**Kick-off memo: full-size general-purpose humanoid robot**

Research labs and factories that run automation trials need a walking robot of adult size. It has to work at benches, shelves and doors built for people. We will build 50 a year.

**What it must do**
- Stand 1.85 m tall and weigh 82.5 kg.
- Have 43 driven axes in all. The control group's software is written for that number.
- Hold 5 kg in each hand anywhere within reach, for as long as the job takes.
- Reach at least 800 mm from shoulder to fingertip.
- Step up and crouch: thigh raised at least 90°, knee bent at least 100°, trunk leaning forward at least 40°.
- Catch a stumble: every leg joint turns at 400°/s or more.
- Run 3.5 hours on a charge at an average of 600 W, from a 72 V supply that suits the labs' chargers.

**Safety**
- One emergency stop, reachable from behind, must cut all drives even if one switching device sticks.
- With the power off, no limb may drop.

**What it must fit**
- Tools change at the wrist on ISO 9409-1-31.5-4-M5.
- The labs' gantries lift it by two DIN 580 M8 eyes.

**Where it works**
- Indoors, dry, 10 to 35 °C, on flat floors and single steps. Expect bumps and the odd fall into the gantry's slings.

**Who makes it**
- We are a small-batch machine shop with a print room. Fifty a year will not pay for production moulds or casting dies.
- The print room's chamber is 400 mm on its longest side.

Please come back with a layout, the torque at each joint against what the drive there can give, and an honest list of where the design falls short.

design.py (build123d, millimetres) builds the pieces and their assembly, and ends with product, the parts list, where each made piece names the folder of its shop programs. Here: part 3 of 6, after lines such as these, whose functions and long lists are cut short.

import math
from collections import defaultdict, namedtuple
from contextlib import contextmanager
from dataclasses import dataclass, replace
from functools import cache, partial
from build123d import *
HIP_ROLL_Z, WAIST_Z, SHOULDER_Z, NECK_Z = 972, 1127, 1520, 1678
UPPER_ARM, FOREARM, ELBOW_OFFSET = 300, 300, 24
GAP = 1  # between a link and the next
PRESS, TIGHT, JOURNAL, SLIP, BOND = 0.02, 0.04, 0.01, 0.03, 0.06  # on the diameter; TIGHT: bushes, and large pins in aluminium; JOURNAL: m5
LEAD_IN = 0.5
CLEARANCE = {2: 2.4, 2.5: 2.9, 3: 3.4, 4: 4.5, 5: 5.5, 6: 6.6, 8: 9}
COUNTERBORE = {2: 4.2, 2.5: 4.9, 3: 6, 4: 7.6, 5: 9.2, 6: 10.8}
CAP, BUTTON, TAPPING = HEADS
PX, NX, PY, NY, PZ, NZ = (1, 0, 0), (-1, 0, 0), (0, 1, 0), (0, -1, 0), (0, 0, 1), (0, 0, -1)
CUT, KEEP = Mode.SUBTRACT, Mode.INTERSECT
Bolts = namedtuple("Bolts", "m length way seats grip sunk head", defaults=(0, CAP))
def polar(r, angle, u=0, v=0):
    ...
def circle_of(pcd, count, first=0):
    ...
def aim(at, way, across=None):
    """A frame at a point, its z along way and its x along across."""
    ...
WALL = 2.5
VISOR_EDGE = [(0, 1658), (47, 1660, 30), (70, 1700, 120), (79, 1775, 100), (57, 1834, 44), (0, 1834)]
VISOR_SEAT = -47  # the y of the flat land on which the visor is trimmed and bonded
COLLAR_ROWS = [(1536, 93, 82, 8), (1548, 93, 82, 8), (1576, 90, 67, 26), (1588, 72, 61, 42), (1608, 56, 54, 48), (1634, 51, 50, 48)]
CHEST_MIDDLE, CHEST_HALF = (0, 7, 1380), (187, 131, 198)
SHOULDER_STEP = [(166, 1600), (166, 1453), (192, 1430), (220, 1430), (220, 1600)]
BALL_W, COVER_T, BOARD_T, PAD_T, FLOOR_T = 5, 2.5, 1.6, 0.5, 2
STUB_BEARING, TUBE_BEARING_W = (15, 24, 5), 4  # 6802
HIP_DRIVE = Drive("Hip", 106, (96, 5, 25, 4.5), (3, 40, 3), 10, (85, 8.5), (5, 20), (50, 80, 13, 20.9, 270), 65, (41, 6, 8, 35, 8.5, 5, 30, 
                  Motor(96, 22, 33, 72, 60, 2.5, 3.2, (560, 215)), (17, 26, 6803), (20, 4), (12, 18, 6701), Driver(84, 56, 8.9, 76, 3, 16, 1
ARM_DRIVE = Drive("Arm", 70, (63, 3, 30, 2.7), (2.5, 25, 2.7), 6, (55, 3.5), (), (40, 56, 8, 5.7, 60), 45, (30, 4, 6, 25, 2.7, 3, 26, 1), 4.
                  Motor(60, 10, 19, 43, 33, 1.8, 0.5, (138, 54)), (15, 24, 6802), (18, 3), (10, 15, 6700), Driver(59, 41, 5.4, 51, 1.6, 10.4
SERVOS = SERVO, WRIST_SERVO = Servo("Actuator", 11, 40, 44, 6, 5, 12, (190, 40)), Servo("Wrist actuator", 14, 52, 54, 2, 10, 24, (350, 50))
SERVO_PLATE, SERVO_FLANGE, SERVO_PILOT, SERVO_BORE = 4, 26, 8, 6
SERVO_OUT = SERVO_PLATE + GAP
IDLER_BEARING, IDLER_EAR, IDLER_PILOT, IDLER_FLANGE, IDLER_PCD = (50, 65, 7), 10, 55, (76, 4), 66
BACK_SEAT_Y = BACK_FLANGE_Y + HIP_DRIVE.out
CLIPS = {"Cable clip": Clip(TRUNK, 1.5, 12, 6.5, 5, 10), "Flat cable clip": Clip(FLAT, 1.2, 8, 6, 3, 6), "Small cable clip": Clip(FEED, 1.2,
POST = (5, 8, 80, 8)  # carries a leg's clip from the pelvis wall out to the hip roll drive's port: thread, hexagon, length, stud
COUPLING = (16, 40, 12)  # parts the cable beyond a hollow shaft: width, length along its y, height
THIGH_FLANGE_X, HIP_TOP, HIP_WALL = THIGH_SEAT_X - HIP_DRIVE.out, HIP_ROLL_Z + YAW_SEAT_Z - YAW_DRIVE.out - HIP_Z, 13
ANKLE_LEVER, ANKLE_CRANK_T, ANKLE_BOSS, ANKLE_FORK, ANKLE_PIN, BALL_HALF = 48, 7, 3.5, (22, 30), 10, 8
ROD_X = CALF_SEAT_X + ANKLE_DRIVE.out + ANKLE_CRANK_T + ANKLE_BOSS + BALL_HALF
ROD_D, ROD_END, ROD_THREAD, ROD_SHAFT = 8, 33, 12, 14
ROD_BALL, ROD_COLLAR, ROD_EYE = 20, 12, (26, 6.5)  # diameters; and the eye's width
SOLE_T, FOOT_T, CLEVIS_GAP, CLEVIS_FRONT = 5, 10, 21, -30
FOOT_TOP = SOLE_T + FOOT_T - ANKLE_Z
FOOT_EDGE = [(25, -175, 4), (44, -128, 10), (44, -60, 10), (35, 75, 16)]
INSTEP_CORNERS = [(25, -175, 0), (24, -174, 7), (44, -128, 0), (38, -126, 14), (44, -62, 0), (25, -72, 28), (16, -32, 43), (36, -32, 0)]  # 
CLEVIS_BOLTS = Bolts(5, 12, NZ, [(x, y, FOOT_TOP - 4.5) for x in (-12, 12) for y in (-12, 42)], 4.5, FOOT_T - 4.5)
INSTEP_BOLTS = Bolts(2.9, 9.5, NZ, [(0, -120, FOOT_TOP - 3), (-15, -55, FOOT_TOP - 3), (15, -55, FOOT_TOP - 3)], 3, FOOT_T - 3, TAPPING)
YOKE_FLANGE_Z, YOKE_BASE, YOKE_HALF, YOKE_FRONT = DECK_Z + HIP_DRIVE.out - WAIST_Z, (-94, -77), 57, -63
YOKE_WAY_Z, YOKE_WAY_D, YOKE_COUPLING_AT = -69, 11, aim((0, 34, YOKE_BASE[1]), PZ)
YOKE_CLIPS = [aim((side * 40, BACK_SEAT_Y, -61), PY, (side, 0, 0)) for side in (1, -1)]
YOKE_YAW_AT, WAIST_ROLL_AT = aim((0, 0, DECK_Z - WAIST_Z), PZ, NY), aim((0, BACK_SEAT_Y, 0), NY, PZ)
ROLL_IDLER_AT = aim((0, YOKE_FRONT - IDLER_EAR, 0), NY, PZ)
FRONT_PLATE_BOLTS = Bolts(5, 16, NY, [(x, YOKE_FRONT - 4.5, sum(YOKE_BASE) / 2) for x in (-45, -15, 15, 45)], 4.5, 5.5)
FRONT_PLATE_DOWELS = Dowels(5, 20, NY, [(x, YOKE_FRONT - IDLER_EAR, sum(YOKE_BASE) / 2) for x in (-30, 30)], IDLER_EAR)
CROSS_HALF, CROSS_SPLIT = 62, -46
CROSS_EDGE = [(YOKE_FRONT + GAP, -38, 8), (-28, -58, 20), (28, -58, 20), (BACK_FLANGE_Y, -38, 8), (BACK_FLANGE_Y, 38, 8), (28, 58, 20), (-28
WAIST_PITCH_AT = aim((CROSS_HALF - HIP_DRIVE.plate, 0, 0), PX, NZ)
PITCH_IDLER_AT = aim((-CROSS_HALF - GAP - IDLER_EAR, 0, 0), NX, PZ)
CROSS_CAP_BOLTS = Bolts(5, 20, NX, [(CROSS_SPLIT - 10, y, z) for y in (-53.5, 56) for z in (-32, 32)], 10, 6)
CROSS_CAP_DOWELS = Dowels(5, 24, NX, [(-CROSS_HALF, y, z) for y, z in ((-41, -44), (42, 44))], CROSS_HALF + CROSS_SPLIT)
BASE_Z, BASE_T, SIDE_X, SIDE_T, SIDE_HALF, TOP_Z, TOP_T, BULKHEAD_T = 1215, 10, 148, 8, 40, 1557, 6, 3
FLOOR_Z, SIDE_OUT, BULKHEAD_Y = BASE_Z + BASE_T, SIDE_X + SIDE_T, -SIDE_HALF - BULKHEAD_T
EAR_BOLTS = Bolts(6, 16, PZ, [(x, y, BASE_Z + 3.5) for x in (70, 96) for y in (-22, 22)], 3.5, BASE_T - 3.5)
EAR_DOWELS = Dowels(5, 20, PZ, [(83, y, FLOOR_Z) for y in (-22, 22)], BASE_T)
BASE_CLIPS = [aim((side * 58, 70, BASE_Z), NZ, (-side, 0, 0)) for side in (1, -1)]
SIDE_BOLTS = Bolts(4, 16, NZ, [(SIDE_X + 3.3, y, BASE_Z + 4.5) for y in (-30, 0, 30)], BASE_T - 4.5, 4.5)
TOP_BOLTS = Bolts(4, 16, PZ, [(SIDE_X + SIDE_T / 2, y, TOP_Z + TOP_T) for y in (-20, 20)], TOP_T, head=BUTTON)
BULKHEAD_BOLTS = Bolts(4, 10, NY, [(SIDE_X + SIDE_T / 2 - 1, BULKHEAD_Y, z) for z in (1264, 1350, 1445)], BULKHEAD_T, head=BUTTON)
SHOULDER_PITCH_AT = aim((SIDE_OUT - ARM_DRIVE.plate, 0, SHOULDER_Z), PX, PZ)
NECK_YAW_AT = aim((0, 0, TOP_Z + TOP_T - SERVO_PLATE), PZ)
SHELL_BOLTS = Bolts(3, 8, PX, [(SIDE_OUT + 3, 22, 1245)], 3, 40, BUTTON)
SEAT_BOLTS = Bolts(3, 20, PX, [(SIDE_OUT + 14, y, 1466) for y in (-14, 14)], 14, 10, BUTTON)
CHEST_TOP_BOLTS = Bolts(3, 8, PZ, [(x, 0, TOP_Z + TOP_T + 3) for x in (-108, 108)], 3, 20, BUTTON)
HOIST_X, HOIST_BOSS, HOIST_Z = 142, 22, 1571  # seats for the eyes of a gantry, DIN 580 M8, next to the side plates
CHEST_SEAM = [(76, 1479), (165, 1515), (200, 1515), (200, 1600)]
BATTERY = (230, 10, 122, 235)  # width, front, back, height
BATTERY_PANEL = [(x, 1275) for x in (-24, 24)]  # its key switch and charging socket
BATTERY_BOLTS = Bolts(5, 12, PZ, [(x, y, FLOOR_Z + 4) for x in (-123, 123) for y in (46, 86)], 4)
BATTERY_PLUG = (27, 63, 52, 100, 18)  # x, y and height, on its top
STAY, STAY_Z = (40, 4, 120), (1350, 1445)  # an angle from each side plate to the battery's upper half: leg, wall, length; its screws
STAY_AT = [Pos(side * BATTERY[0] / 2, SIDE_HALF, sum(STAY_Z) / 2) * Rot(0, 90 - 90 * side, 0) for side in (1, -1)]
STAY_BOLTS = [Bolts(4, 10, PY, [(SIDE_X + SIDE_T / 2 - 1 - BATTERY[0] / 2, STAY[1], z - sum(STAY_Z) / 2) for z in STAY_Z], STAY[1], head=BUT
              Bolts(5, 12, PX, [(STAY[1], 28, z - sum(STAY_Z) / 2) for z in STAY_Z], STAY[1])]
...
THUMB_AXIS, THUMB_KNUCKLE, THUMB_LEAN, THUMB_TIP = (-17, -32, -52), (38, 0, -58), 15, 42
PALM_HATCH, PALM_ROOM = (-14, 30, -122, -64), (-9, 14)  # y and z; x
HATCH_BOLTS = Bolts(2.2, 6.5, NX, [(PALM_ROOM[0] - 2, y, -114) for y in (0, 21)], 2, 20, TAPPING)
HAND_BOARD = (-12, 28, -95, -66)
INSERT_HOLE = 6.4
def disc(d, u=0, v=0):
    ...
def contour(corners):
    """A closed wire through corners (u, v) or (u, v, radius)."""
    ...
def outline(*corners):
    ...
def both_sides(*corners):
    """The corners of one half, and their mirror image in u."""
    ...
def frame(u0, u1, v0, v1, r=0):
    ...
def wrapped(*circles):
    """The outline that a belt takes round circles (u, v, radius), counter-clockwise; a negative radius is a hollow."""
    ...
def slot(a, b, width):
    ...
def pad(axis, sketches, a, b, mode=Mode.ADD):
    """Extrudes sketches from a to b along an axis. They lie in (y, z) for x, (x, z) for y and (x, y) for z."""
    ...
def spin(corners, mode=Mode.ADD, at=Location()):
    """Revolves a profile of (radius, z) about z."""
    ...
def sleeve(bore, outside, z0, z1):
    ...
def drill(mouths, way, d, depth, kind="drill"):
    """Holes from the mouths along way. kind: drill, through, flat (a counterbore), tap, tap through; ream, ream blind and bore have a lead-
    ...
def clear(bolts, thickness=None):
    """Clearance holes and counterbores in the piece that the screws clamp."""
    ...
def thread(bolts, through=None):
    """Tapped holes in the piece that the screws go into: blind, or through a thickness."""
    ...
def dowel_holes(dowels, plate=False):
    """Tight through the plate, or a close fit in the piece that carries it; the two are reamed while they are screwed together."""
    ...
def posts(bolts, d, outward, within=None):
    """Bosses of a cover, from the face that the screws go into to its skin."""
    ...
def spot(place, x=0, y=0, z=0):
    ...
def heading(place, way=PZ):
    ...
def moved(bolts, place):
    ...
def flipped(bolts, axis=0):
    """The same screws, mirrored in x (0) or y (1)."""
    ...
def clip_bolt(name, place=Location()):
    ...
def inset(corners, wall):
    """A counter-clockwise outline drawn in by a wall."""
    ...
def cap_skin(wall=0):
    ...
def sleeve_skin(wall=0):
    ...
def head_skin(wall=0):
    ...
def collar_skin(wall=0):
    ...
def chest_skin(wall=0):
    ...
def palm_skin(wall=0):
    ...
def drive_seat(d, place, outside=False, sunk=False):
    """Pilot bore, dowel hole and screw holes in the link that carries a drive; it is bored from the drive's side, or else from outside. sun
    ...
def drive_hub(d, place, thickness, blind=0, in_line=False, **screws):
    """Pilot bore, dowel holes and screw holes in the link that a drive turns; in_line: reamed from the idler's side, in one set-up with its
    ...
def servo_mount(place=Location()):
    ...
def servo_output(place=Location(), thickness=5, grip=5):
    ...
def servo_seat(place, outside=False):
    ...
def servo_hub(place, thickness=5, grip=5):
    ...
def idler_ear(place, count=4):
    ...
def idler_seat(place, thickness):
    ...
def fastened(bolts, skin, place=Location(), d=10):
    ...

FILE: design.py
def make_ankle_clevis():
    with BuildPart() as clevis:
        pad("y", wrapped((0, 0, 12), (-18, FOOT_TOP + 1, 1), (18, FOOT_TOP + 1, 1)), CLEVIS_FRONT, ANKLE_LEVER + 11)
        pad("x", frame(-CLEVIS_GAP, CLEVIS_GAP, FOOT_TOP + 13, 30, 6.5), -30, 30, CUT)
        pad("x", frame(CLEVIS_GAP + 6, ANKLE_LEVER + 5, FOOT_TOP + 15, -12, 6.5), -30, 30, CUT)
        drill([(0, CLEVIS_FRONT, 0)], PY, ANKLE_PIN + 2, CLEVIS_GAP + 11 - CLEVIS_FRONT, "ream blind")
        drill([(18, ANKLE_LEVER, 0)], NX, ROD_SHAFT, 31, "ream")
        thread(CLEVIS_BOLTS)
    return clevis.part


def rod_shaft_profile():
    seat, r, half = (ROD_SHAFT + TIGHT) / 2, ROD_SHAFT / 2 - 0.2, ROD_X - BALL_HALF
    end = [(seat, 13), (r, 14), (r, half - 6), (ROD_COLLAR / 2, half - 3), (ROD_COLLAR / 2, half), (0, half)]
    return [(u, -z) for u, z in end[::-1]] + end


def make_rod_shaft():
    with BuildPart() as shaft:
        spin(rod_shaft_profile())
        for side in (1, -1):
            thread(Bolts(8, 25, (0, 0, side), [(0, 0, side * (ROD_X + BALL_HALF))], 2 * BALL_HALF))
    return shaft.part


def make_foot_plate():
    with BuildPart() as plate:
        pad("z", outline(*both_sides(*FOOT_EDGE)), FOOT_TOP - FOOT_T, FOOT_TOP)
        pad("z", [outline(*both_sides((19, -167, 6.5), (33, -131, 6.5))), frame(-36, 36, -110, -66, 6.5)], FOOT_TOP - 7, FOOT_TOP, CUT)
        clear(CLEVIS_BOLTS)
        clear(INSTEP_BOLTS)
    return plate.part


def make_sole():
    with BuildPart() as sole:
        pad("z", outline(*both_sides(*FOOT_EDGE)), 0, SOLE_T)
    return sole.part


@cache
def instep_skin(wall=0):
    with BuildPart() as skin:
        ConvexPolyhedron([(side * x * (1 - wall / 21), -103 + (y + 103) * (1 - wall / 50), FOOT_TOP + z - 1.1 * wall) for x, y, z in INSTEP_CORNERS for side in (1, -1)])
    return skin.part


def make_instep():
    with BuildPart() as instep:
        add(instep_skin())
        add(instep_skin(WALL), mode=CUT)
        pad("z", slot((0, -41), (0, -20), 20), FOOT_TOP + 20, FOOT_TOP + 60, CUT)  # notch before the ankle
        posts(INSTEP_BOLTS._replace(way=PZ, seats=[(x, y, FOOT_TOP) for x, y, _ in INSTEP_BOLTS.seats], grip=0), 9, 45, instep_skin(WALL / 2))
        thread(INSTEP_BOLTS)
    return instep.part


# ======== Waist, torso and head ========
def make_waist_yoke():
    ear, (low, high) = BACK_SEAT_Y - HIP_DRIVE.plate, YOKE_BASE
    with BuildPart() as yoke:
        pad("y", outline((-YOKE_HALF, low), (YOKE_HALF, low), (YOKE_HALF, YOKE_HALF, YOKE_HALF - 1), (-YOKE_HALF, YOKE_HALF, YOKE_HALF - 1)), YOKE_FRONT, BACK_SEAT_Y)
        pad("x", frame(-100, ear, high, 100, 10.5), -YOKE_HALF, YOKE_HALF, CUT)
        pad("z", disc(68), YOKE_FLANGE_Z, low)
        pad("z", [frame(*sorted((side * 35, side * 52)), -45, 50, 6.5) for side in (1, -1)], low, high - 3, CUT)
        drive_hub(HIP_DRIVE, YOKE_YAW_AT, high - YOKE_FLANGE_Z, longer=5)
        drive_seat(HIP_DRIVE, WAIST_ROLL_AT)
        thread(FRONT_PLATE_BOLTS)
        dowel_holes(FRONT_PLATE_DOWELS)
        for place in YOKE_CLIPS:
            thread(clip_bolt("Cable clip", place), HIP_DRIVE.plate)
        drill([(0, BACK_SEAT_Y, YOKE_WAY_Z)], NY, YOKE_WAY_D, 21, "through")  # cable way
    return yoke.part


def make_waist_front_plate():
    front = YOKE_FRONT - IDLER_EAR
    with BuildPart() as plate:
        pad("y", outline((-YOKE_HALF, YOKE_BASE[0], 3), (YOKE_HALF, YOKE_BASE[0], 3), (YOKE_HALF + 2, 42, 34), (-YOKE_HALF - 2, 42, 34)), front, YOKE_FRONT)
        pad("y", [outline(*[(side * x, z, 4.2) for x, z in ((7, -74), (46, -74), (46, -26), (26, -42), (7, -46))]) for side in (1, -1)], front, front + 5, CUT)
        idler_ear(ROLL_IDLER_AT, 8)
        clear(FRONT_PLATE_BOLTS)
        dowel_holes(FRONT_PLATE_DOWELS, True)
    return plate.part

def make_waist_cross():
    with BuildPart() as cross:
        pad("x", outline(*CROSS_EDGE), CROSS_SPLIT, CROSS_HALF)
        pad("x", disc(HIP_DRIVE.od + 1), CROSS_SPLIT, CROSS_HALF - HIP_DRIVE.plate, CUT)
        for way in (1, -1):  # windows for air and cables
            pad("z", frame(CROSS_SPLIT + 6, 42, -24, 24, 8.5), *sorted((way * 30, way * 60)), CUT)
        drive_seat(HIP_DRIVE, WAIST_PITCH_AT, sunk=True)
        idler_seat(ROLL_IDLER_AT, 30)
        drive_hub(HIP_DRIVE, WAIST_ROLL_AT, 22, in_line=True, head=BUTTON)  # low heads, clear of the pitch drive
        thread(CROSS_CAP_BOLTS)
        dowel_holes(CROSS_CAP_DOWELS)
    return cross.part


def make_waist_cross_cap():
    with BuildPart() as cap:
        pad("x", outline(*CROSS_EDGE), -CROSS_HALF, CROSS_SPLIT)
        pad("x", disc(HIP_DRIVE.od + 1), 9 - CROSS_HALF, CROSS_SPLIT, CUT)
        idler_seat(PITCH_IDLER_AT, 10)
        clear(CROSS_CAP_BOLTS)
        dowel_holes(CROSS_CAP_DOWELS, True)
    return cap.part


def make_waist_ear(side):
    """The drive's ear (1) or the idler's (-1)."""
    inner, top = CROSS_HALF + GAP, BASE_Z - WAIST_Z
    outer = inner + (HIP_WALL if side > 0 else IDLER_EAR)
    with BuildPart() as ear:
        pad("y", outline(*[(side * c[0], *c[1:]) for c in ((inner, -45), (outer, -45), (outer, 44, 12), (106, 74), (106, top), (inner, top))]), -45, 45)
        pad("x", wrapped((0, 0, 41), (42, top, 2), (-42, top, 2)), -120, 120, KEEP)
        pad("x", frame(-33, 33, 43, top - 17, 6.5), *sorted((side * (inner + 5), side * 120)), CUT)
        if side > 0:
            drive_hub(HIP_DRIVE, WAIST_PITCH_AT, HIP_WALL)
        else:
            idler_ear(PITCH_IDLER_AT)
        thread(moved(EAR_BOLTS if side > 0 else flipped(EAR_BOLTS), Location((0, 0, -WAIST_Z))))
        dowel_holes(moved(EAR_DOWELS if side > 0 else flipped(EAR_DOWELS), Location((0, 0, -WAIST_Z))))
    return ear.part


def unit_bolts(name, place=Location(), length=5):
    """Two screws, across the corners, or four for a unit of more than 300 g."""
    unit = UNITS[name]
    corners = ((1, 1), (-1, -1), (1, -1), (-1, 1))[:4 if unit.grams > 300 else 2]
    return moved(Bolts(3, length, PZ, [(i * (unit.w + UNIT_EAR) / 2, j * (unit.h / 2 - 5), UNIT_FOOT) for i, j in corners], UNIT_FOOT), place)


def make_unit(name):
    unit = UNITS[name]
    with BuildPart() as case:
        pad("z", frame(-unit.w / 2 - UNIT_EAR, unit.w / 2 + UNIT_EAR, -unit.h / 2, unit.h / 2, 2), 0, UNIT_FOOT)
        pad("z", frame(-unit.w / 2, unit.w / 2, -unit.h / 2, unit.h / 2, 2), UNIT_FOOT, unit.d)
        if unit.fins:
            step = unit.w / (unit.fins + 1)
            pad("z", [frame(x - step / 3, x + step / 3, -unit.h, unit.h) for x in ((k + 1) * step - unit.w / 2 for k in range(unit.fins))], unit.d - 8, unit.d, CUT)
        clear(unit_bolts(name))
    return case.part


def make_torso_base():
    with BuildPart() as base:
        pad("z", outline(*both_sides((48, -82, 6), (120, -68, 10), (SIDE_OUT, -42, 3), (SIDE_OUT, 66, 10), (128, 106, 10), (100, 122, 10))), BASE_Z, FLOOR_Z)
        pad("z", frame(-59, 59, -34, 6, 10), BASE_Z, FLOOR_Z, CUT)  # cables to waist and legs
        pockets = [frame(-52, 52, 14, 112, 8.5), *[frame(*sorted((side * 64, side * 110)), 36, 82, 8.5) for side in (1, -1)], *[frame(*sorted((side * 110, side * 142)), -32, 32, 8.5) for side in (1, -1)]]
        pad("z", pockets, BASE_Z + 2.5, FLOOR_Z, CUT)
        for bolts in (EAR_BOLTS, SIDE_BOLTS):
            clear(bolts)
            clear(flipped(bolts))
        for dowels, place in zip((EAR_DOWELS, flipped(EAR_DOWELS)), BASE_CLIPS):
            dowel_holes(dowels, True)
            thread(clip_bolt("Cable clip", place), BASE_T)
        thread(BATTERY_BOLTS, BASE_T)
        thread(unit_bolts("Inertial unit", UNITS["Inertial unit"].places[0]), BASE_T)
        for place in WIDE_CAMERAS:
            thread(moved(WIDE_BOLTS, place), BASE_T)
        drill([(x, y, FLOOR_Z) for x, y in WIDE_LEAD_HOLES], NZ, 14, BASE_T, "through")
    return base.part


def make_torso_side():
    with BuildPart() as side:
        pad("x", outline(*both_sides((SIDE_HALF, FLOOR_Z), (SIDE_HALF, 1536, 10), (25, TOP_Z))), SIDE_X, SIDE_OUT)
        pad("x", disc(ARM_DRIVE.od + 1, 0, SHOULDER_Z), SIDE_X, SIDE_OUT - ARM_DRIVE.plate, CUT)
        pad("x", [disc(FAN[0] - 3, 0, FAN_Z), frame(-26, 26, 1325, 1382, 8.5), frame(-26, 26, 1392, 1454, 8.5)], SIDE_X, SIDE_OUT, CUT)
        drive_seat(ARM_DRIVE, SHOULDER_PITCH_AT)
        for bolts in (SIDE_BOLTS, TOP_BOLTS, BULKHEAD_BOLTS, flipped(BULKHEAD_BOLTS, 1)):
            thread(bolts)
        for bolts in (SHELL_BOLTS, flipped(SHELL_BOLTS, 1), SEAT_BOLTS, FAN_BOLTS, DUCT_BOLTS):
            thread(bolts, SIDE_T)
    return side.part


def make_torso_top():
    with BuildPart() as top:
        half = [(SIDE_OUT + 1, 25, 2), (100, 25, 20), (60, 36, 20)]
        pad("z", outline(*both_sides(*[(x, -y, r) for x, y, r in half[::-1]], *half)), TOP_Z, TOP_Z + TOP_T)
        pad("z", [disc(HOIST_BOSS, x) for x in (-HOIST_X, HOIST_X)], TOP_Z, HOIST_Z)
        pad("z", disc(SERVO.d + 1), TOP_Z, NECK_YAW_AT.position.Z, CUT)
        servo_seat(NECK_YAW_AT)
        clear(TOP_BOLTS)
        clear(flipped(TOP_BOLTS))
        thread(CHEST_TOP_BOLTS, TOP_T)
        for bolts in (clip_bolt("Small cable clip", NECK_CLIP), *[unit_bolts(name, place) for name, place in UNDER_TOP.items()]):
            thread(bolts, TOP_T)
        drill([(x, 0, HOIST_Z) for x in (-HOIST_X, HOIST_X)], NZ, 8, HOIST_Z - TOP_Z, "tap through")
    return top.part


def make_bulkhead():
    with BuildPart() as plate:
        pad("y", outline(*both_sides((SIDE_X - 8, FLOOR_Z + 3, 4), (SIDE_OUT + 1, 1255, 4), (SIDE_OUT + 1, 1453, 4), (SIDE_X - 8, 1472, 4))), BULKHEAD_Y, -SIDE_HALF)
        pad("y", [frame(-44, 44, 1260, 1336, 8), *[frame(*sorted((side * 112, side * 140)), 1318, 1348, 8) for side in (1, -1)], frame(-110, -50, 1392, 1432, 8)], BULKHEAD_Y, -SIDE_HALF, CUT)
        clear(BULKHEAD_BOLTS)
        clear(flipped(BULKHEAD_BOLTS))
        for bolts in (LIDAR_BOLTS, moved(POWER_BOLTS, POWER_AT), *[unit_bolts(name, place) for name in ON_BULKHEAD for place in UNITS[name].places]):
            thread(bolts, BULKHEAD_T)
    return plate.part


def make_power_board():
    with BuildPart() as board:
        pad("z", frame(-POWER_BOARD[0] / 2, POWER_BOARD[0] / 2, -POWER_BOARD[1] / 2, POWER_BOARD[1] / 2), 0, BOARD_T)
        pad("z", [disc(3.2, x, y) for x, y, _ in POWER_BOLTS.seats], 0, BOARD_T, CUT)
        pad("z", [disc(FUSE_PEG[2], x + FUSE_PEG[0], y + FUSE_PEG[1]) for x, y, _ in map(POWER_SOCKETS.get, ("right leg", "waist", "left leg"))], 0, BOARD_T, CUT)
    return board.part


def make_battery():
    width, front, back, height = BATTERY
    with BuildPart() as battery:
        pad("z", frame(-width / 2, width / 2, front, back, 8), FLOOR_Z, FLOOR_Z + height)
        pad("z", frame(-width / 2 - 15, width / 2 + 15, 36, 96, 4), FLOOR_Z, FLOOR_Z + 4)
        pad("y", frame(-45, 45, FLOOR_Z + height - 50, FLOOR_Z + height - 25, 6), back - 18, back, CUT)  # grip
        pad("y", [disc(20, *p) for p in BATTERY_PANEL], back, back + 10)
        pad("z", frame(*BATTERY_PLUG[:4], 3), FLOOR_Z + height, FLOOR_Z + height + BATTERY_PLUG[4])  # its socket, drawn with the plug in
        clear(BATTERY_BOLTS)
        for mouths, way in battery_inserts():
            drill(mouths, way, STAY_BOLTS[1].m, 10)
    return battery.part


def battery_inserts():
    return [([spot(place, 0, y, z) for _, y, z in STAY_BOLTS[1].seats], heading(place, NX)) for place in STAY_AT]


def make_battery_stay():
    leg, wall, length = STAY
    with BuildPart() as stay:
        pad("z", outline((0, 0), (leg, 0), (leg, wall), (wall, wall), (wall, leg), (0, leg)), -length / 2, length / 2)
        for bolts in STAY_BOLTS:
            clear(bolts)
    return stay.part


def make_cable_clip(name):
    """A loop round the cable, with its two ends together under the screw."""
    d, wall, width, reach, m, _ = CLIPS[name]
    x, z = reach + d / 2, wall + d / 2
    with BuildPart() as clip:
        pad("y", [disc(d + 2 * wall, x, z), frame(-m - 1, x, 0, wall)], -width / 2, width / 2)
        pad("y", disc(d, x, z), -width / 2, width / 2, CUT)
        drill(clip_bolt(name).seats, NZ, m + 0.2, wall)
    return clip.part


def make_post():
    m, across, length, stud = POST
    with BuildPart() as post:
        pad("z", hexagon(across), 0, length)
        spin([(0, -stud), (m / 2 - LEAD_IN, -stud), (m / 2, LEAD_IN - stud), (m / 2, 0), (0, 0)])
        drill([(0, 0, length)], NZ, m, 2 * m)
    return post.part


def make_coupling():
    """Both halves, latched together"""
    width, length, height = COUPLING
    with BuildPart() as coupling:
        pad("y", frame(-width / 2, width / 2, 0, height - 1.5, 1), -length / 2, length / 2)
        pad("z", frame(-3, 3, -8, 8, 1), height - 1.5, height)  # latch
    return coupling.part


def make_fan():
    size, depth, _ = FAN
    with BuildPart() as fan:
        pad("x", frame(-size / 2, size / 2, FAN_Z - size / 2, FAN_Z + size / 2, 4), SIDE_X - depth, SIDE_X)
        pad("x", disc(size - 3, 0, FAN_Z), SIDE_X - depth, SIDE_X, CUT)
        pad("x", disc(22, 0, FAN_Z), SIDE_X - depth, SIDE_X)
        pad("x", [slot((0, FAN_Z), (y, FAN_Z + z), 2.5) for y, z in circle_of(size - 2, 4, 45)], SIDE_X - 2, SIDE_X)
        clear(FAN_BOLTS)
    return fan.part


def make_fan_duct():
    """Its rim follows the inside of the chest, half a millimetre off."""
    front, back, half, wall = DUCT
    with BuildPart() as duct:
        pad("x", frame(front, back, FAN_Z - half, FAN_Z + half, 5), SIDE_OUT, CHEST_HALF[0])
        add(chest_skin(3.5), mode=KEEP)
        pad("x", slot((DUCT_BOLTS.seats[0][1], FAN_Z), (0, FAN_Z), 10), SIDE_OUT, SIDE_OUT + wall)  # ear
        pad("x", frame(front + wall, back - wall, FAN_Z - half + wall, FAN_Z + half - wall, 5 - wall), SIDE_OUT + wall, CHEST_HALF[0], CUT)
        pad("x", disc(FAN[0] - 3, 0, FAN_Z), SIDE_OUT, SIDE_OUT + wall, CUT)
        clear(DUCT_BOLTS)
    return duct.part


def make_heat_shield():
    width, height, t = HEAT_SHIELD
    with BuildPart() as shield:
        pad("y", frame(-width / 2, width / 2, FLOOR_Z + 8, FLOOR_Z + 8 + height, 5), BATTERY[1] - t, BATTERY[1])
    return shield.part


def make_lidar():
    r, rim, tip = LIDAR_D / 2, LIDAR_FOOT_Y - LIDAR_RIM_Y, LIDAR_FOOT_Y - LIDAR_TIP_Y
    with BuildPart() as lidar:
        pad("y", frame(-41, 41, LIDAR_Z - 41, LIDAR_Z + 41, 5), LIDAR_FOOT_Y - 3, LIDAR_FOOT_Y)
        spin([(0, 0), (r, 0), (r, rim + 1, 2), (r - 4, rim + 1), (r - 19, tip, 38), (0, tip)], at=aim((0, LIDAR_FOOT_Y, LIDAR_Z), NY))
        clear(LIDAR_BOLTS, 3)
    return lidar.part


def make_lidar_stand():
    with BuildPart() as stand:
        pad("y", frame(-39, 39, LIDAR_Z - 39, LIDAR_Z + 39, 4), LIDAR_FOOT_Y, BULKHEAD_Y)
        pad("y", frame(-36, 36, LIDAR_Z - 36, LIDAR_Z + 36, 4), LIDAR_FOOT_Y, BULKHEAD_Y, CUT)
        pad("y", [disc(10, x, z) for x, _, z in LIDAR_BOLTS.seats], LIDAR_FOOT_Y, BULKHEAD_Y)
        pad("x", frame(LIDAR_FOOT_Y + 8, BULKHEAD_Y - 8, LIDAR_Z - 24, LIDAR_Z + 24, 8), -45, 45, CUT)
        clear(LIDAR_BOLTS)
    return stand.part


def make_depth_camera():
    w, h, d = DEPTH_CAMERA
    with BuildPart() as camera:
        pad("z", frame(-w / 2, w / 2, -h / 2, h / 2, 4), -d, 0)
        pad("z", [disc(10, x) for x in (-24, 0, 24)], -1, 0, CUT)
    return camera.part


def make_lens_camera(d, length):
    with BuildPart() as camera:
        spin([(0, -length), (d / 2, -length), (d / 2, 0), (d / 2 - 2, 0), (d / 2 - 2.5, -1), (0, 0)])
    return camera.part


def make_camera_mount():
    """A foot, and on a web the tilted ring that takes a wide camera."""
    d, length = WIDE_CAMERA
    r, foot, ears = d / 2 + 2, WIDE_BOLTS.grip, [(x, y, 4.5) for x, y, _ in WIDE_BOLTS.seats]
    web = [(p.X, p.Z) for z in (-1, -length / 2) for p in [spot(WIDE_LENS_AT, r - 1.5, 0, z)]]
    with BuildPart() as mount:
        pad("z", wrapped(ears[0], (8, 0, 5), ears[1]), 0, foot)
        pad("y", outline(*web, (5, foot), (12, foot)), -4, 4)
        spin(sleeve(d, 2 * r, -length / 2, 0), at=WIDE_LENS_AT)
        add(Solid.make_cylinder(d / 2 + 0.1, length).moved(WIDE_LENS_AT * Pos(0, 0, -length)), mode=CUT)
        clear(WIDE_BOLTS)
    return mount.part


def make_stop_button():
    with BuildPart() as button:
        spin([(0, -30), (8, -30), (8, 0), (11, 0), (11, 6), (6, 6), (6, 12), (15, 12), (15, 20, 5), (0, 20)])
    return button.part


@cache
def chest_shell():
    with BuildPart() as shell:
        add(chest_skin())
        add(chest_skin(3), mode=CUT)
        pad("z", outline(*both_sides((44, -106, 4), (140, -58, 8), (144, 78, 8), (104, 118, 10))), 1170, BASE_Z - 1, CUT)  # open to the waist
        pad("y", frame(-70, 70, 1170, 1226, 10), 100, 150, CUT)
        pad("x", disc(86, 0, SHOULDER_Z), -200, 200, CUT)
    return shell.part


def shell_posts(front):
    """The lower screw and the shoulder seat's screw, on both sides."""
    low, high = flipped(SHELL_BOLTS, 1) if front > 0 else SHELL_BOLTS, SEAT_BOLTS._replace(seats=SEAT_BOLTS.seats[front < 0:][:1], sunk=0)
    fastened([low, high, flipped(low), flipped(high)], chest_skin(1.5))


def make_chest_shell():
    with BuildPart() as chest:
        add(chest_shell())
        pad("y", outline(*both_sides(*CHEST_SEAM)), -160, 160, CUT)
        pad("y", frame(-200, 200, 1170, 1600), 0, 160, CUT)
        pad("y", disc(LIDAR_D + 2, 0, LIDAR_Z), -160, -100, CUT)
        shell_posts(1)
    return chest.part


def make_back_cover():
    first, last, width, pitch, count = AIR_SLOTS
    with BuildPart() as back:
        add(chest_shell())
        pad("y", outline(*both_sides(*CHEST_SEAM)), -160, 160, CUT)
        pad("y", frame(-200, 200, 1170, 1600), -160, 0, CUT)
        pad("x", [slot((first + width / 2, z), (last - width / 2, z), width) for k in range(count) for z in [FAN_Z + (k - (count - 1) / 2) * pitch]], -200, 200, CUT)  # air out
        pad("y", [slot((side * 20, z), (side * 100, z), 4) for side in (1, -1) for z in range(1424, 1466, 8)], 120, 160, CUT)  # air in
        pad("y", slot(*BATTERY_PANEL, 28), 120, 160, CUT)
        shell_posts(-1)
    return back.part


def make_chest_top():
    """Above the crease; a piece of its own for the printer's size."""
    half, depth, r = COLLAR_ROWS[1][1:]
    with BuildPart() as top:
        add(chest_shell())
        pad("y", outline(*both_sides(*CHEST_SEAM)), -160, 160, KEEP)
        add(Solid.make_cylinder(23, 50, Plane(spot(STOP_AT, z=-3), z_dir=PY)) & chest_skin(1.5))  # well of the stop button
        drill([spot(STOP_AT, z=50)], NY, 40, 50)
        drill([STOP_AT.position], NY, 16.3, 10)
        add(Solid.make_cylinder(PORT_D / 2 + 2.5, 22, Plane((0, PORT_Y - 8, PORT_Z), z_dir=PY)) & chest_skin(1.5))
        drill([(0, -130, PORT_Z)], PY, PORT_D + 0.2, 50)
        drill([(x, -130, z) for x, z in SOUND_HOLES], PY, 2.5, 30)
        drill([(x, 0, 1600) for x in (-HOIST_X, HOIST_X)], NZ, HOIST_BOSS + 1, 40)
        pad("z", frame(-half - 0.1, half + 0.1, -depth - 0.1, depth + 0.1, r), 1534, 1600, CUT)
        fastened([CHEST_TOP_BOLTS], chest_skin(1.5))
    return top.part


def make_collar():
    half, depth, r = COLLAR_ROWS[1][1:]
    with BuildPart() as collar:
        add(collar_skin())
        add(collar_skin(WALL).moved(Location((0, 0, 0.01))), mode=CUT)
        pad("z", frame(-100, 100, -100, 100), 1530, 1538, CUT)
        pad("z", disc(2 * NECK_RING[0] + 2), 1620, 1640, CUT)
        pad("x", frame(-40, 40, 1530, TOP_Z + TOP_T + 2), -100, 100, CUT)
    return collar.part


def make_shoulder_seat():
    x = SHOULDER_STEP[0][0]
    with BuildPart() as seat:
        pad("x", wrapped((0, SHOULDER_Z - 1, 48), (0, 1492, 38)), x, x + 9)
        chamfer(seat.edges().group_by(Axis.X)[-1], 2.5)
        pad("x", disc(85, 0, SHOULDER_Z), x, x + 9, CUT)
        pad("y", outline((x + 9, SHOULDER_Z), (x + 2.5, SHOULDER_Z + 26), (x + 2.5, 1600), (x + 9, 1600)), -60, 60, CUT)  # for the arm overhead
        clear(SEAT_BOLTS)
    return seat.part


def make_neck_bracket():
    low, x = NECK_YAW_AT.position.Z + SERVO_OUT, NECK_PITCH_AT.position.X
    with BuildPart() as bracket:
        pad("x", wrapped((0, NECK_Z, 22), (-33, 1640, -20), (-12, low, 1), (12, low, 1), (33, 1640, -20)), x - 5, x + SERVO_PLATE)
        pad("z", disc(70), low - 2, low, CUT)
        pad("z", wrapped((0, 0, 13), (x, -11, 2), (x, 11, 2)), low, low + NECK_FOOT)
        pad("x", frame(-30, 30, NECK_Z - 23, NECK_Z + 30), x - 5, x, CUT)
        servo_hub(NECK_YAW_AT, NECK_FOOT, NECK_FOOT)
        servo_seat(NECK_PITCH_AT)
        thread(NECK_RING_BOLTS, 9)
    return bracket.part


def make_neck_ring():
    r, low, high = NECK_RING
    with BuildPart() as ring:
        spin([(r - WALL, low), (r, low), (r, low + 8), (r - 3, high), (r - 3 - WALL, high), (r - WALL, low + 8)])
        pad("z", frame(NECK_PITCH_AT.position.X + SERVO_PLATE, r - 3.5, -12, 12), low + 1, low + 12)
        clear(NECK_RING_BOLTS)
    return ring.part


def make_head_frame():
    x, top = NECK_PITCH_AT.position.X + SERVO_OUT, PLATFORM_Z + PLATFORM_T
    with BuildPart() as head:
        pad("z", outline(*both_sides((46, -69, 6), (52, -30), (52, 30), (36, 54, 6))), PLATFORM_Z, top)
        pad("z", [frame(*sorted((side * 43, side * 52)), -19, 19) for side in (1, -1)], top, top + 7)
        pad("x", wrapped((0, NECK_Z, 15), (14, PLATFORM_Z + 1, 1), (-14, PLATFORM_Z + 1, 1)), x, x + 5)
        pad("z", frame(-34, 14, -16, 12, 6.5), PLATFORM_Z, top, CUT)
        servo_hub(NECK_PITCH_AT)
        for bolts in (HEAD_BOLTS, flipped(HEAD_BOLTS, 1)):
            thread(bolts, 9)
            thread(flipped(bolts), 9)
        for name in IN_HEAD:
            thread(unit_bolts(name, UNITS[name].places[0]), PLATFORM_T)
    return head.part


@cache
def head_shell():
    with BuildPart() as shell:
        add(head_skin())
        add(head_skin(WALL), mode=CUT)
        pad("x", outline((-110, 1600), (110, 1600), (110, 1668), (-110, 1648)), -100, 100, CUT)
    return shell.part


def visor_edge(grown=0):
    return Face(contour(inset([(*c, 0)[:3] for c in both_sides(*VISOR_EDGE[1:-1])], -grown)))


def make_head_shell(front):
    bolts = flipped(HEAD_BOLTS, 1) if front > 0 else HEAD_BOLTS
    with BuildPart() as head:
        add(head_shell())
        pad("y", frame(-100, 100, 1600, 1900), *sorted((0, 120 * front)), CUT)
        if front > 0:
            pad("y", visor_edge(0.08), -120, VISOR_SEAT + 0.08, CUT)
        else:
            pad("x", [disc(2.5, y, PLATFORM_Z + 22) for y in (28, 36, 44)], -100, 100, CUT)  # for the microphones
        fastened([bolts, flipped(bolts)], head_skin(WALL / 2))
    return head.part


def make_visor():
    with BuildPart() as visor:
        add(head_shell())
        pad("y", visor_edge(), -120, VISOR_SEAT, KEEP)
    return visor.part


# ======== Arms and hands ========
def make_shoulder_bracket():
    x, base = SHOULDER_FLANGE_X, 12.7
    with BuildPart() as bracket:
        pad("y", wrapped((0, 0, SHOULDER_CUP[0] / 2), (-50, 42, -20), (x + 1, 21, 1), (x + 1, -21, 1), (-50, -42, -20)), GAP - ARM_SPAN, 24)
        pad("z", frame(x + base, 60, ARM_SEAT_Y + SHOULDER_CUP[1], 60, 6.2), -40, 40, CUT)
        pad("y", disc(ARM_DRIVE.od + 1), ARM_SEAT_Y, 24, CUT)
        pad("x", outline((-60, -60), (-16, -60), (-16, -22), (24, -22, 21), (24, 22, 21), (-16, 22), (-16, 60), (-60, 60)), x, 60, KEEP)
        drive_hub(ARM_DRIVE, PITCH_FLANGE_AT, base, longer=10)
        drive_seat(ARM_DRIVE, SHOULDER_ROLL_AT)
    return bracket.part


def shoulder_cheek_edge(low):
    return wrapped((0, 0, 27.5), (-80, -52, -60), (-19, low + 1, 1), (19, low + 1, 1), (80, -52, -60))


def make_shoulder_yoke():
    low = TWIST_SEAT_Z - ARM_DRIVE.plate
    with BuildPart() as yoke:
        pad("y", shoulder_cheek_edge(low), -CHEEK_OUT, -ARM_SPAN)
        half = [(0, 0, 36.5), (28.5, ARM_SPAN, -8.5), (19.5, CHEEK_OUT - 0.5, 0.5), (-19.5, CHEEK_OUT - 0.5, 0.5), (-28.5, ARM_SPAN, -8.5)]
        pad("z", wrapped(*half, *[(-u, -v, r) for u, v, r in half]), low, TWIST_SEAT_Z)
        pad("y", slot((0, -44), (0, -92), 22), -CHEEK_OUT, -ARM_SPAN, CUT)
        drive_hub(ARM_DRIVE, SHOULDER_ROLL_AT, CHEEK_T)
        drive_seat(ARM_DRIVE, ARM_TWIST_AT, True)
        clear(SHOULDER_CHEEK_BOLTS)
        dowel_holes(SHOULDER_CHEEK_DOWELS, True)
        thread(CAP_BOLTS, CHEEK_T)
    return yoke.part


def stub_seat():
    pad("y", disc(STUB_BEARING[1] - 3), ARM_SPAN, CHEEK_OUT, CUT)
    drill([(0, ARM_SPAN, 0)], PY, STUB_BEARING[1] - PRESS, STUB_BEARING[2], "bore")


def make_shoulder_cheek():
    with BuildPart() as cheek:
        pad("y", shoulder_cheek_edge(TWIST_SEAT_Z), ARM_SPAN, CHEEK_OUT)
        pad("y", slot((0, -40), (0, -96), 22), ARM_SPAN, CHEEK_OUT, CUT)
        stub_seat()
        thread(SHOULDER_CHEEK_BOLTS)
        dowel_holes(SHOULDER_CHEEK_DOWELS)
        thread(flipped(CAP_BOLTS, 1), CHEEK_T)
    return cheek.part


def make_shoulder_cap():
    with BuildPart() as cap:
        add(cap_skin())
        add(cap_skin(2).moved(Location((0, 0, -0.01))), mode=CUT)
        pad("y", frame(-60, 60, -140, 60), 0, 60, CUT)
        pad("x", frame(0.5 - ARM_SPAN, 20, -67, 60, 10), -60, 60, CUT)  # the shoulder bracket swings here, and the chest when the arm is overhead
        fastened([CAP_BOLTS], cap_skin(1), d=8)
    return cap.part

def make_upper_arm_frame():
    top, web, x, z = TWIST_SEAT_Z - ARM_DRIVE.out, GAP - ARM_SPAN, -ELBOW_OFFSET, -UPPER_ARM
    (rib, toe, root_r, toe_r), channel = ARM_RIB, both_sides((19, -172), (21.6, -160), (21.6, top - 7.7, 5.2))
    with BuildPart() as arm:
        pad("y", wrapped((24, top - 1, 1), (-24, top - 1, 1), (-65, -232, -40), (x, z, 36.5), (-15, -215, 40)), web, 24)
        pad("x", frame(ARM_SEAT_Y, 60, -380, ARM_WALL_END, ARM_RUN_OUT), -80, 0, CUT)
        pad("x", outline((60, ARM_WALL_END), (ARM_SEAT_Y + rib, ARM_WALL_END, root_r), (ARM_SEAT_Y, toe, toe_r), (ARM_SEAT_Y, -380), (60, -380)), 0, 40, CUT)
        pad("y", outline((0, -285), (17.5, ARM_WALL_END, 20), (19, -220, 40), *channel, (-19, -285)), ARM_SEAT_Y, 24, CUT)  # the outer wall thickens to its rib, and lets the hub's screws by
        pad("y", disc(ARM_DRIVE.od + 1, x, z), ARM_SEAT_Y, 24, CUT)
        drive_hub(ARM_DRIVE, ARM_FLANGE_AT, 7.7, longer=5)
        drive_seat(ARM_DRIVE, ELBOW_DRIVE_AT)
        for bolts in SLEEVE_BOLTS[-1] + SLEEVE_BOLTS[1]:
            thread(bolts, UPPER_ARM_HALF - 19)
    return arm.part


def make_arm_sleeve(side):
    with BuildPart() as cover:
        add(sleeve_skin())
        add(sleeve_skin(2), mode=CUT)
        pad("y", frame(-60, 60, -320, -100), *sorted((0, -60 * side)), CUT)
        pad("y", [disc(ELBOW_DISC + 4, -ELBOW_OFFSET, -UPPER_ARM), frame(-60, 60, -320, -286)], -60, 60, CUT)
        pad("y", outline((-60, -228), (-60, -300), (-18, -300), (-18, -258), (-25, -240)), -60, 60, CUT)  # crook of the elbow
        fastened(SLEEVE_BOLTS[side], sleeve_skin(1), d=9)
    return cover.part


def make_elbow_cheek(side):
    """On the drive's output (-1) or on its idler (1)."""
    r, x0, x1, low = (ELBOW_DISC if side < 0 else IDLER_DISC) / 2, ELBOW_OFFSET - ELBOW_HALF, ELBOW_OFFSET + ELBOW_HALF, ELBOW_BLOCK[0] + 1
    (y0, y1), (x, width, top, end), (angle, start, depth) = sorted((side * ARM_SPAN, side * CHEEK_OUT)), ELBOW_SLOT, ELBOW_GROOVE
    with BuildPart() as cheek:
        pad("y", wrapped((0, 0, r), (x0 - 14, -r - 14, -14), (x0 + 3, low + 3, 3), (x1 - 3, low + 3, 3), (x1 - 14, -36, 14)), y0, y1)
        pad("y", slot((x, top), (x, end), width), y0, y1, CUT)  # cable slot
        if side < 0:
            pad("y", [slot(polar(start, angle), (x, -x), width), slot((x, -x), (x, top), width)], y0, y0 + depth, CUT)
            drive_hub(ARM_DRIVE, ELBOW_FLANGE_AT, CHEEK_T)
        else:
            pad("y", slot(polar(r + 4, angle), (x, top), width), y0, y1, CUT)  # it bends toward the cap
            stub_seat()
            thread(unit_bolts("Limb converter", ARM_CONVERTER_AT))
        clear(ELBOW_BOLTS if side < 0 else flipped(ELBOW_BOLTS, 1))
        dowel_holes(ELBOW_DOWELS if side < 0 else flipped(ELBOW_DOWELS, 1), True)
        thread(ELBOW_CAP_BOLTS[side], CHEEK_T)
    return cheek.part


def make_elbow_cap(side):
    """Over the output's screws and the cores that leave its shaft (-1), or over the idler (1)."""
    (raised, height, whole), bolts = ELBOW_CAPS[side], ELBOW_CAP_BOLTS[side]
    face = lambda over: side * (CHEEK_OUT + over)
    with BuildPart() as cap:
        pad("y", disc(whole), *sorted((face(0), face(bolts.grip))))
        pad("y", disc(raised), *sorted((face(0), face(height))))
        pad("y", disc(raised - 16), *sorted((face(0), face(height - 1.2))), CUT)
        if side > 0:
            pad("y", disc(7), face(0), face(height), CUT)
        else:
            pad("y", slot((0, 0), polar(raised / 2 - 5, ELBOW_GROOVE[0]), ELBOW_SLOT[1]), face(height - 1.2), face(0), CUT)  # over the cheek's groove
        clear(bolts)
    return cap.part


def make_elbow_block():
    (low, high), seat = ELBOW_BLOCK, FOREARM_TWIST_AT.position.Z
    with BuildPart() as block:
        pad("z", frame(ELBOW_OFFSET - ELBOW_HALF + 1, ELBOW_OFFSET + ELBOW_HALF - 1, -ARM_SPAN, ARM_SPAN, 2), low, high)
        pad("z", disc(SERVO.d + 1, ELBOW_OFFSET), seat, high, CUT)
        pad("z", disc(TWIST_BEARING[1] - 2.4, ELBOW_OFFSET), low, seat - SERVO_PLATE, CUT)
        drill([(ELBOW_OFFSET, 0, low)], PZ, TWIST_BEARING[1] - PRESS, TWIST_BEARING[2], "bore")
        servo_seat(FOREARM_TWIST_AT, True)
        for bolts, dowels in ((ELBOW_BOLTS, ELBOW_DOWELS), (flipped(ELBOW_BOLTS, 1), flipped(ELBOW_DOWELS, 1))):
            thread(bolts)
            dowel_holes(dowels)
    return block.part


def twist_hub_profile():
    """In its actuator's frame: it repeats the output flange, pilot and all, beyond the bearing."""
    journal, pilot, bore, c, face = (TWIST_BEARING[0] + JOURNAL) / 2, SERVO_PILOT / 2, SERVO_BORE / 2, LEAD_IN, SERVO_OUT + TWIST_HUB
    return [(pilot + 0.3, SERVO_OUT), (journal - c, SERVO_OUT), (journal, SERVO_OUT + c), (journal, face - GAP), (journal + 1.5, face - GAP), (journal + 1.5, face), (pilot, face),
            (pilot, face + 1.2), (pilot - 0.3, face + 1.5), (bore, face + 1.5), (bore, SERVO_OUT + 2), (pilot + 0.02, SERVO_OUT + 2), (pilot + 0.02, SERVO_OUT + 0.3)]


def make_twist_hub():
    with BuildPart() as hub:
        spin(twist_hub_profile())
        clear(servo_output(thickness=TWIST_HUB, grip=TWIST_HUB))
    return hub.part


def forearm_edge(half, top=FOREARM_TOP):
    return wrapped((0, 0, WRIST_R), (half - 10, 36, 10), (half - 2, top - 2, 2), (2 - half, top - 2, 2), (10 - half, 36, 10))


def rear_cover_bolts():
    extra = FOREARM_OUTER - FOREARM_INNER
    return flipped(FOREARM_COVER_BOLTS, 1)._replace(length=FOREARM_COVER_BOLTS.length + extra, grip=FOREARM_COVER_BOLTS.grip + extra)


def take_up(at, width):
    return slot((at.X, at.Z - BELT_TAKE_UP), (at.X, at.Z + BELT_TAKE_UP), width)


def make_forearm_frame():
    with BuildPart() as arm:
        pad("y", forearm_edge(FOREARM_HALF), -FOREARM_OUTER, FOREARM_INNER)
        pad("y", [frame(-22, 22, 0, FOREARM_TOP - 5, 6.2), frame(-40, 40, -40, FOREARM_WALL_END)], -FOREARM_INNER, FOREARM_INNER, CUT)
        pad("y", take_up(WRIST_PITCH_AT.position, WRIST_SERVO_ROOM), -FOREARM_INNER, FOREARM_INNER, CUT)
        servo_hub(TWIST_FLANGE_AT)
        mount = servo_mount(WRIST_PITCH_AT)  # in slots: the belt is tensioned on them, and they are tightened through the pulley
        pad("y", [take_up(WRIST_PITCH_AT.position, SERVO_FLANGE + 2.1), *[take_up(p, CLEARANCE[mount.m]) for p in mount.seats]], -FOREARM_OUTER, -FOREARM_INNER, CUT)
        pad("y", [take_up(p, COUNTERBORE[mount.m]) for p in mount.seats], -FOREARM_OUTER, mount.seats[0].Y, CUT)
        thread(moved(ECCENTRIC_BOLT, ECCENTRIC_AT), FOREARM_OUTER - FOREARM_INNER)
        drill([(0, -FOREARM_OUTER, 0)], PY, TRUNNION + 2, FOREARM_OUTER - FOREARM_INNER, "ream")
        for bolts in (FOREARM_COVER_BOLTS, rear_cover_bolts(), FOREARM_CHEEK_BOLTS):
            thread(bolts)
        thread(FOREARM_POST_BOLT, FOREARM_OUTER - FOREARM_INNER)
        dowel_holes(FOREARM_CHEEK_DOWELS)
    return arm.part


def make_forearm_cheek():
    with BuildPart() as cheek:
        pad("y", forearm_edge(FOREARM_HALF), FOREARM_INNER, FOREARM_OUTER)
        pad("y", [slot((0, 45), (0, FOREARM_POST_Z - 24), 32), slot((0, FOREARM_POST_Z + 20), (0, 160), 32)], FOREARM_INNER, FOREARM_OUTER, CUT)
        thread(flipped(FOREARM_POST_BOLT, 1), FOREARM_OUTER - FOREARM_INNER)
        dowel_holes(FOREARM_CHEEK_DOWELS, True)
        drill([(0, FOREARM_OUTER, 0)], NY, TRUNNION + 2, FOREARM_OUTER - FOREARM_INNER, "ream")
        clear(FOREARM_CHEEK_BOLTS)
        drill([(x, FOREARM_OUTER, z) for x, _, z in FOREARM_COVER_BOLTS.seats], NY, CLEARANCE[2.5], FOREARM_OUTER - FOREARM_INNER, "through")
    return cheek.part


def make_forearm_cover():
    half, face, step = FOREARM_COVER
    with BuildPart() as cover:
        pad("y", wrapped((0, 0, WRIST_R), (0, step + 10, half)), -face, -FOREARM_OUTER)
        fillet(cover.edges().group_by(Axis.Y)[0], 6)
        pad("y", frame(-half - 0.5, half + 0.5, step, FOREARM_TOP, 3), -face - 0.5, -FOREARM_OUTER)
        pad("y", slot((0, 0), (0, WRIST_MOTOR_Z + 2), PULLEY_FLANGE + 2.5), 2.7 - face, -FOREARM_OUTER, CUT)
        pad("y", [slot((0, 0), (0, WRIST_MOTOR_Z), PULLEY_D + 1.5), slot((0, WRIST_MOTOR_Z - 2), (0, WRIST_MOTOR_Z + 2), PULLEY_FLANGE + 1.5)], 1.8 - face, -FOREARM_OUTER, CUT)
        posts(FOREARM_POST_BOLT, 9, face - FOREARM_OUTER - 1)
        clear(FOREARM_POST_BOLT)
        pad("y", Face(contour(inset(INSERT_EDGE, -0.1))), -face, -FOREARM_OUTER, CUT)
        clear(FOREARM_COVER_BOLTS)
    return cover.part


def make_forearm_insert():
    with BuildPart() as insert:
        pad("y", outline(*INSERT_EDGE), -FOREARM_COVER[1], 1.8 - FOREARM_COVER[1])
    return insert.part


def make_pulley(driving):
    """The driving one has flanges, and holes for a key to reach its actuator's screws; the belt slides over the other, which has a bore with a flat. Without teeth"""
    y0, rim, place = -FOREARM_OUTER - GAP, (PULLEY_W - BELT_W - 0.4) / 2, aim((0, -FOREARM_INNER, 0), NY, PX)
    with BuildPart() as pulley:
        pad("y", disc(PULLEY_D), y0 - PULLEY_W, y0)
        if driving:
            pad("y", disc(PULLEY_FLANGE), y0 - rim, y0)
            pad("y", disc(PULLEY_FLANGE), y0 - PULLEY_W, y0 - PULLEY_W + rim)
            servo_hub(place, PULLEY_W)
            drill([(x, y0, z) for x, _, z in servo_mount(place).seats], NY, KEY_HOLE, PULLEY_W, "through")
        else:
            pad("y", disc(TRUNNION).cut(frame(-9, 9, TRUNNION / 2 - 1.5 + BOND / 2, 9)).face(), y0 - PULLEY_W, y0, CUT)
    return pulley.part


def make_wrist_belt():
    y = -FOREARM_OUTER - GAP - PULLEY_W / 2
    with BuildPart() as belt:
        pad("y", slot((0, 0), (0, WRIST_MOTOR_Z), PULLEY_D + 2 * BELT_T), y - BELT_W / 2, y + BELT_W / 2)
        pad("y", slot((0, 0), (0, WRIST_MOTOR_Z), PULLEY_D), y - BELT_W / 2, y + BELT_W / 2, CUT)
    return belt.part


def make_eccentric():
    d, _, width, across, whole = ECCENTRIC
    with BuildPart() as eccentric:
        pad("z", disc(d), 0, width)
        pad("z", hexagon(across), width, whole)
        drill(ECCENTRIC_BOLT.seats, NZ, ECCENTRIC_BOLT.m + 0.1, whole)
    return eccentric.part


def make_wrist_gimbal():
    x, half, tip = WRIST_YAW_AT.position.X, FOREARM_INNER - GAP, -FOREARM_OUTER - GAP - PULLEY_W + 0.6
    with BuildPart() as gimbal:
        pad("x", frame(-half, half, -half, half, 20), -12, x + SERVO_PLATE)
        pad("y", disc(TRUNNION - 0.04), tip, FOREARM_OUTER)
        pad("y", frame(-9, 9, TRUNNION / 2 - 1.5, 9), tip, -FOREARM_OUTER - GAP, CUT)  # flat for the pulley
        pad("x", disc(WRIST_SERVO_ROOM), -12, x, CUT)
        servo_seat(WRIST_YAW_AT)
    return gimbal.part


def make_wrist_yoke():
    outer, top = YOKE_GAP + YOKE_EAR, HAND_Z + 6
    with BuildPart() as yoke:
        pad("y", outline(*both_sides((YOKE_FOOT[1], HAND_Z, 2), (outer, YOKE_KNEE, 60), (outer, 20))), -22, 22)
        pad("y", outline(*both_sides((YOKE_FOOT[0], top, 4.2), (YOKE_GAP, YOKE_KNEE, 60), (YOKE_GAP, 30))), -22, 22, CUT)
        pad("x", wrapped((0, 0, 17), (-72, -31, -57), (-20, HAND_Z + 2, 2), (20, HAND_Z + 2, 2), (72, -31, -57)), -40, 40, KEEP)
        pad("x", slot((0, 0), (0, 30), SERVO_PILOT + 0.05), YOKE_GAP, outer, CUT)  # open, to slide over the pilot
        clear(servo_output(WRIST_YAW_AT))
        drill([(-outer, 0, 0)], PX, SERVO_BORE + 2, YOKE_EAR, "ream")
        drill([(0, 0, HAND_Z)], PZ, 20, 6, "ream")
        clear(HAND_BOLTS)
    return yoke.part


def gearmotor_room(place, bolt, play=0.15):
    half, length = GEARMOTOR
    add(Solid.make_box(2 * (GEARMOTOR_HEAD + play), 2 * (half + play), length + 1, Plane((-GEARMOTOR_HEAD - play, -half - play, 0))).moved(place), mode=CUT)
    clear(moved(bolt, place))


def knuckles():
    return [Location((0, k * FINGER_PITCH, KNUCKLE_Z), (0, FINGER_LEAN, 0)) for k in (-1.5, -0.5, 0.5, 1.5)]


def thumb_motor_at():
    return aim(THUMB_AXIS, PY, PX)


def hatch_edge(play=0):
    y0, y1, z0, z1 = PALM_HATCH
    return frame(y0 - play, y1 + play, z0 - play, z1 + play, 6)


@cache
def make_palm():
    x, y, z = THUMB_AXIS
    with BuildPart() as palm:
        add(palm_skin())
        pad("z", disc(19.8), 0, 3)  # pilot
        pad("x", hatch_edge(0.3), -40, PALM_ROOM[0], CUT)
        pad("x", [frame(-14, 30, -100, -64, 4), frame(-36, 36, -100, -90, 3)], *PALM_ROOM, CUT)
        pad("z", disc(12, 4), -66, -16, CUT)  # cable duct
        pad("z", disc(10), -18, 3, CUT)
        pad("x", slot((8, -56), (8, -68), 6), -40, 4, CUT)  # to the thumb
        pad("z", frame(-50, x + 15, -70, y + 13), z - FINGER_HALF - 0.3, z + FINGER_HALF + 0.3, CUT)  # the thumb's fork swings here
        for place in knuckles():
            gearmotor_room(place, MOTOR_BOLT)
        gearmotor_room(thumb_motor_at(), SWING_BOLT)
        drill([(x, y, 0) for x, y, _ in HAND_BOLTS.seats], NZ, INSERT_HOLE, 15)
        thread(HATCH_BOLTS)
    return palm.part


def make_palm_cover():
    with BuildPart() as cover:
        add(palm_skin())
        pad("x", hatch_edge(), -40, PALM_ROOM[0], KEEP)
        pad("x", frame(-11, 27, -102, -67, 4), -19, PALM_ROOM[0], CUT)
        clear(HATCH_BOLTS)
    return cover.part


def make_hand_board():
    with BuildPart() as board:
        pad("x", frame(*HAND_BOARD, 3), PALM_ROOM[1] - 7, PALM_ROOM[1])
    return board.part


def hexagon(across):
    return outline(*circle_of(across / math.cos(math.pi / 6), 6, 30))


def make_gearmotor_case():
    half, length = GEARMOTOR
    with BuildPart() as case:
        pad("y", wrapped((0, 0, GEARMOTOR_HEAD), (GEARMOTOR_HEAD - 1, length - 1, 1), (1 - GEARMOTOR_HEAD, length - 1, 1)), -half, half)
        pad("y", disc(HEX + 2.04), -half, half, CUT)
        pad("y", disc(FINGER_LINK_PIN - PRESS, *FINGER_LINK_ENDS[0]), WORM_WHEEL[2], half, CUT)
        pad("y", disc(WORM_WHEEL[0] + 0.2), WORM_WHEEL[1] - 0.05, WORM_WHEEL[2] + 0.05, CUT)
        pad("x", disc(MOTOR_BOLT.m, 0, MOTOR_BOLT.seats[0][2]), -GEARMOTOR_HEAD, GEARMOTOR_HEAD, CUT)
    return case.part


def make_gearmotor_hub():
    with BuildPart() as hub:
        pad("y", disc(HEX + 2), -GEARMOTOR[0] - 0.1, GEARMOTOR[0] + 0.1)
        pad("y", disc(WORM_WHEEL[0]), *WORM_WHEEL[1:])
        pad("y", hexagon(HEX + 0.1), -9, 9, CUT)
    return hub.part


def make_knuckle_shaft():
    with BuildPart() as shaft:
        pad("y", hexagon(HEX), -FINGER_HALF, FINGER_HALF)
    return shaft.part


def lever_edge(play=0):
    return wrapped((0, 0, 4.6 + play), (0, -LEVER, 2.5 + play))


def make_knuckle_lever():
    with BuildPart() as lever:
        pad("y", lever_edge(), 0, LEVER_T)
        pad("y", hexagon(HEX + 0.1), 0, LEVER_T, CUT)
    return lever.part


def knuckle_socket(half, place=Location()):
    """The hexagon for a knuckle shaft, and in one side the pocket for its lever."""
    add([Solid.extrude(Plane.XZ.offset(10) * shape, (0, depth, 0)).moved(place) for shape, depth in ((hexagon(HEX + HEX_PLAY), 20), (lever_edge(0.1), 10 - half + LEVER_T))], mode=CUT)
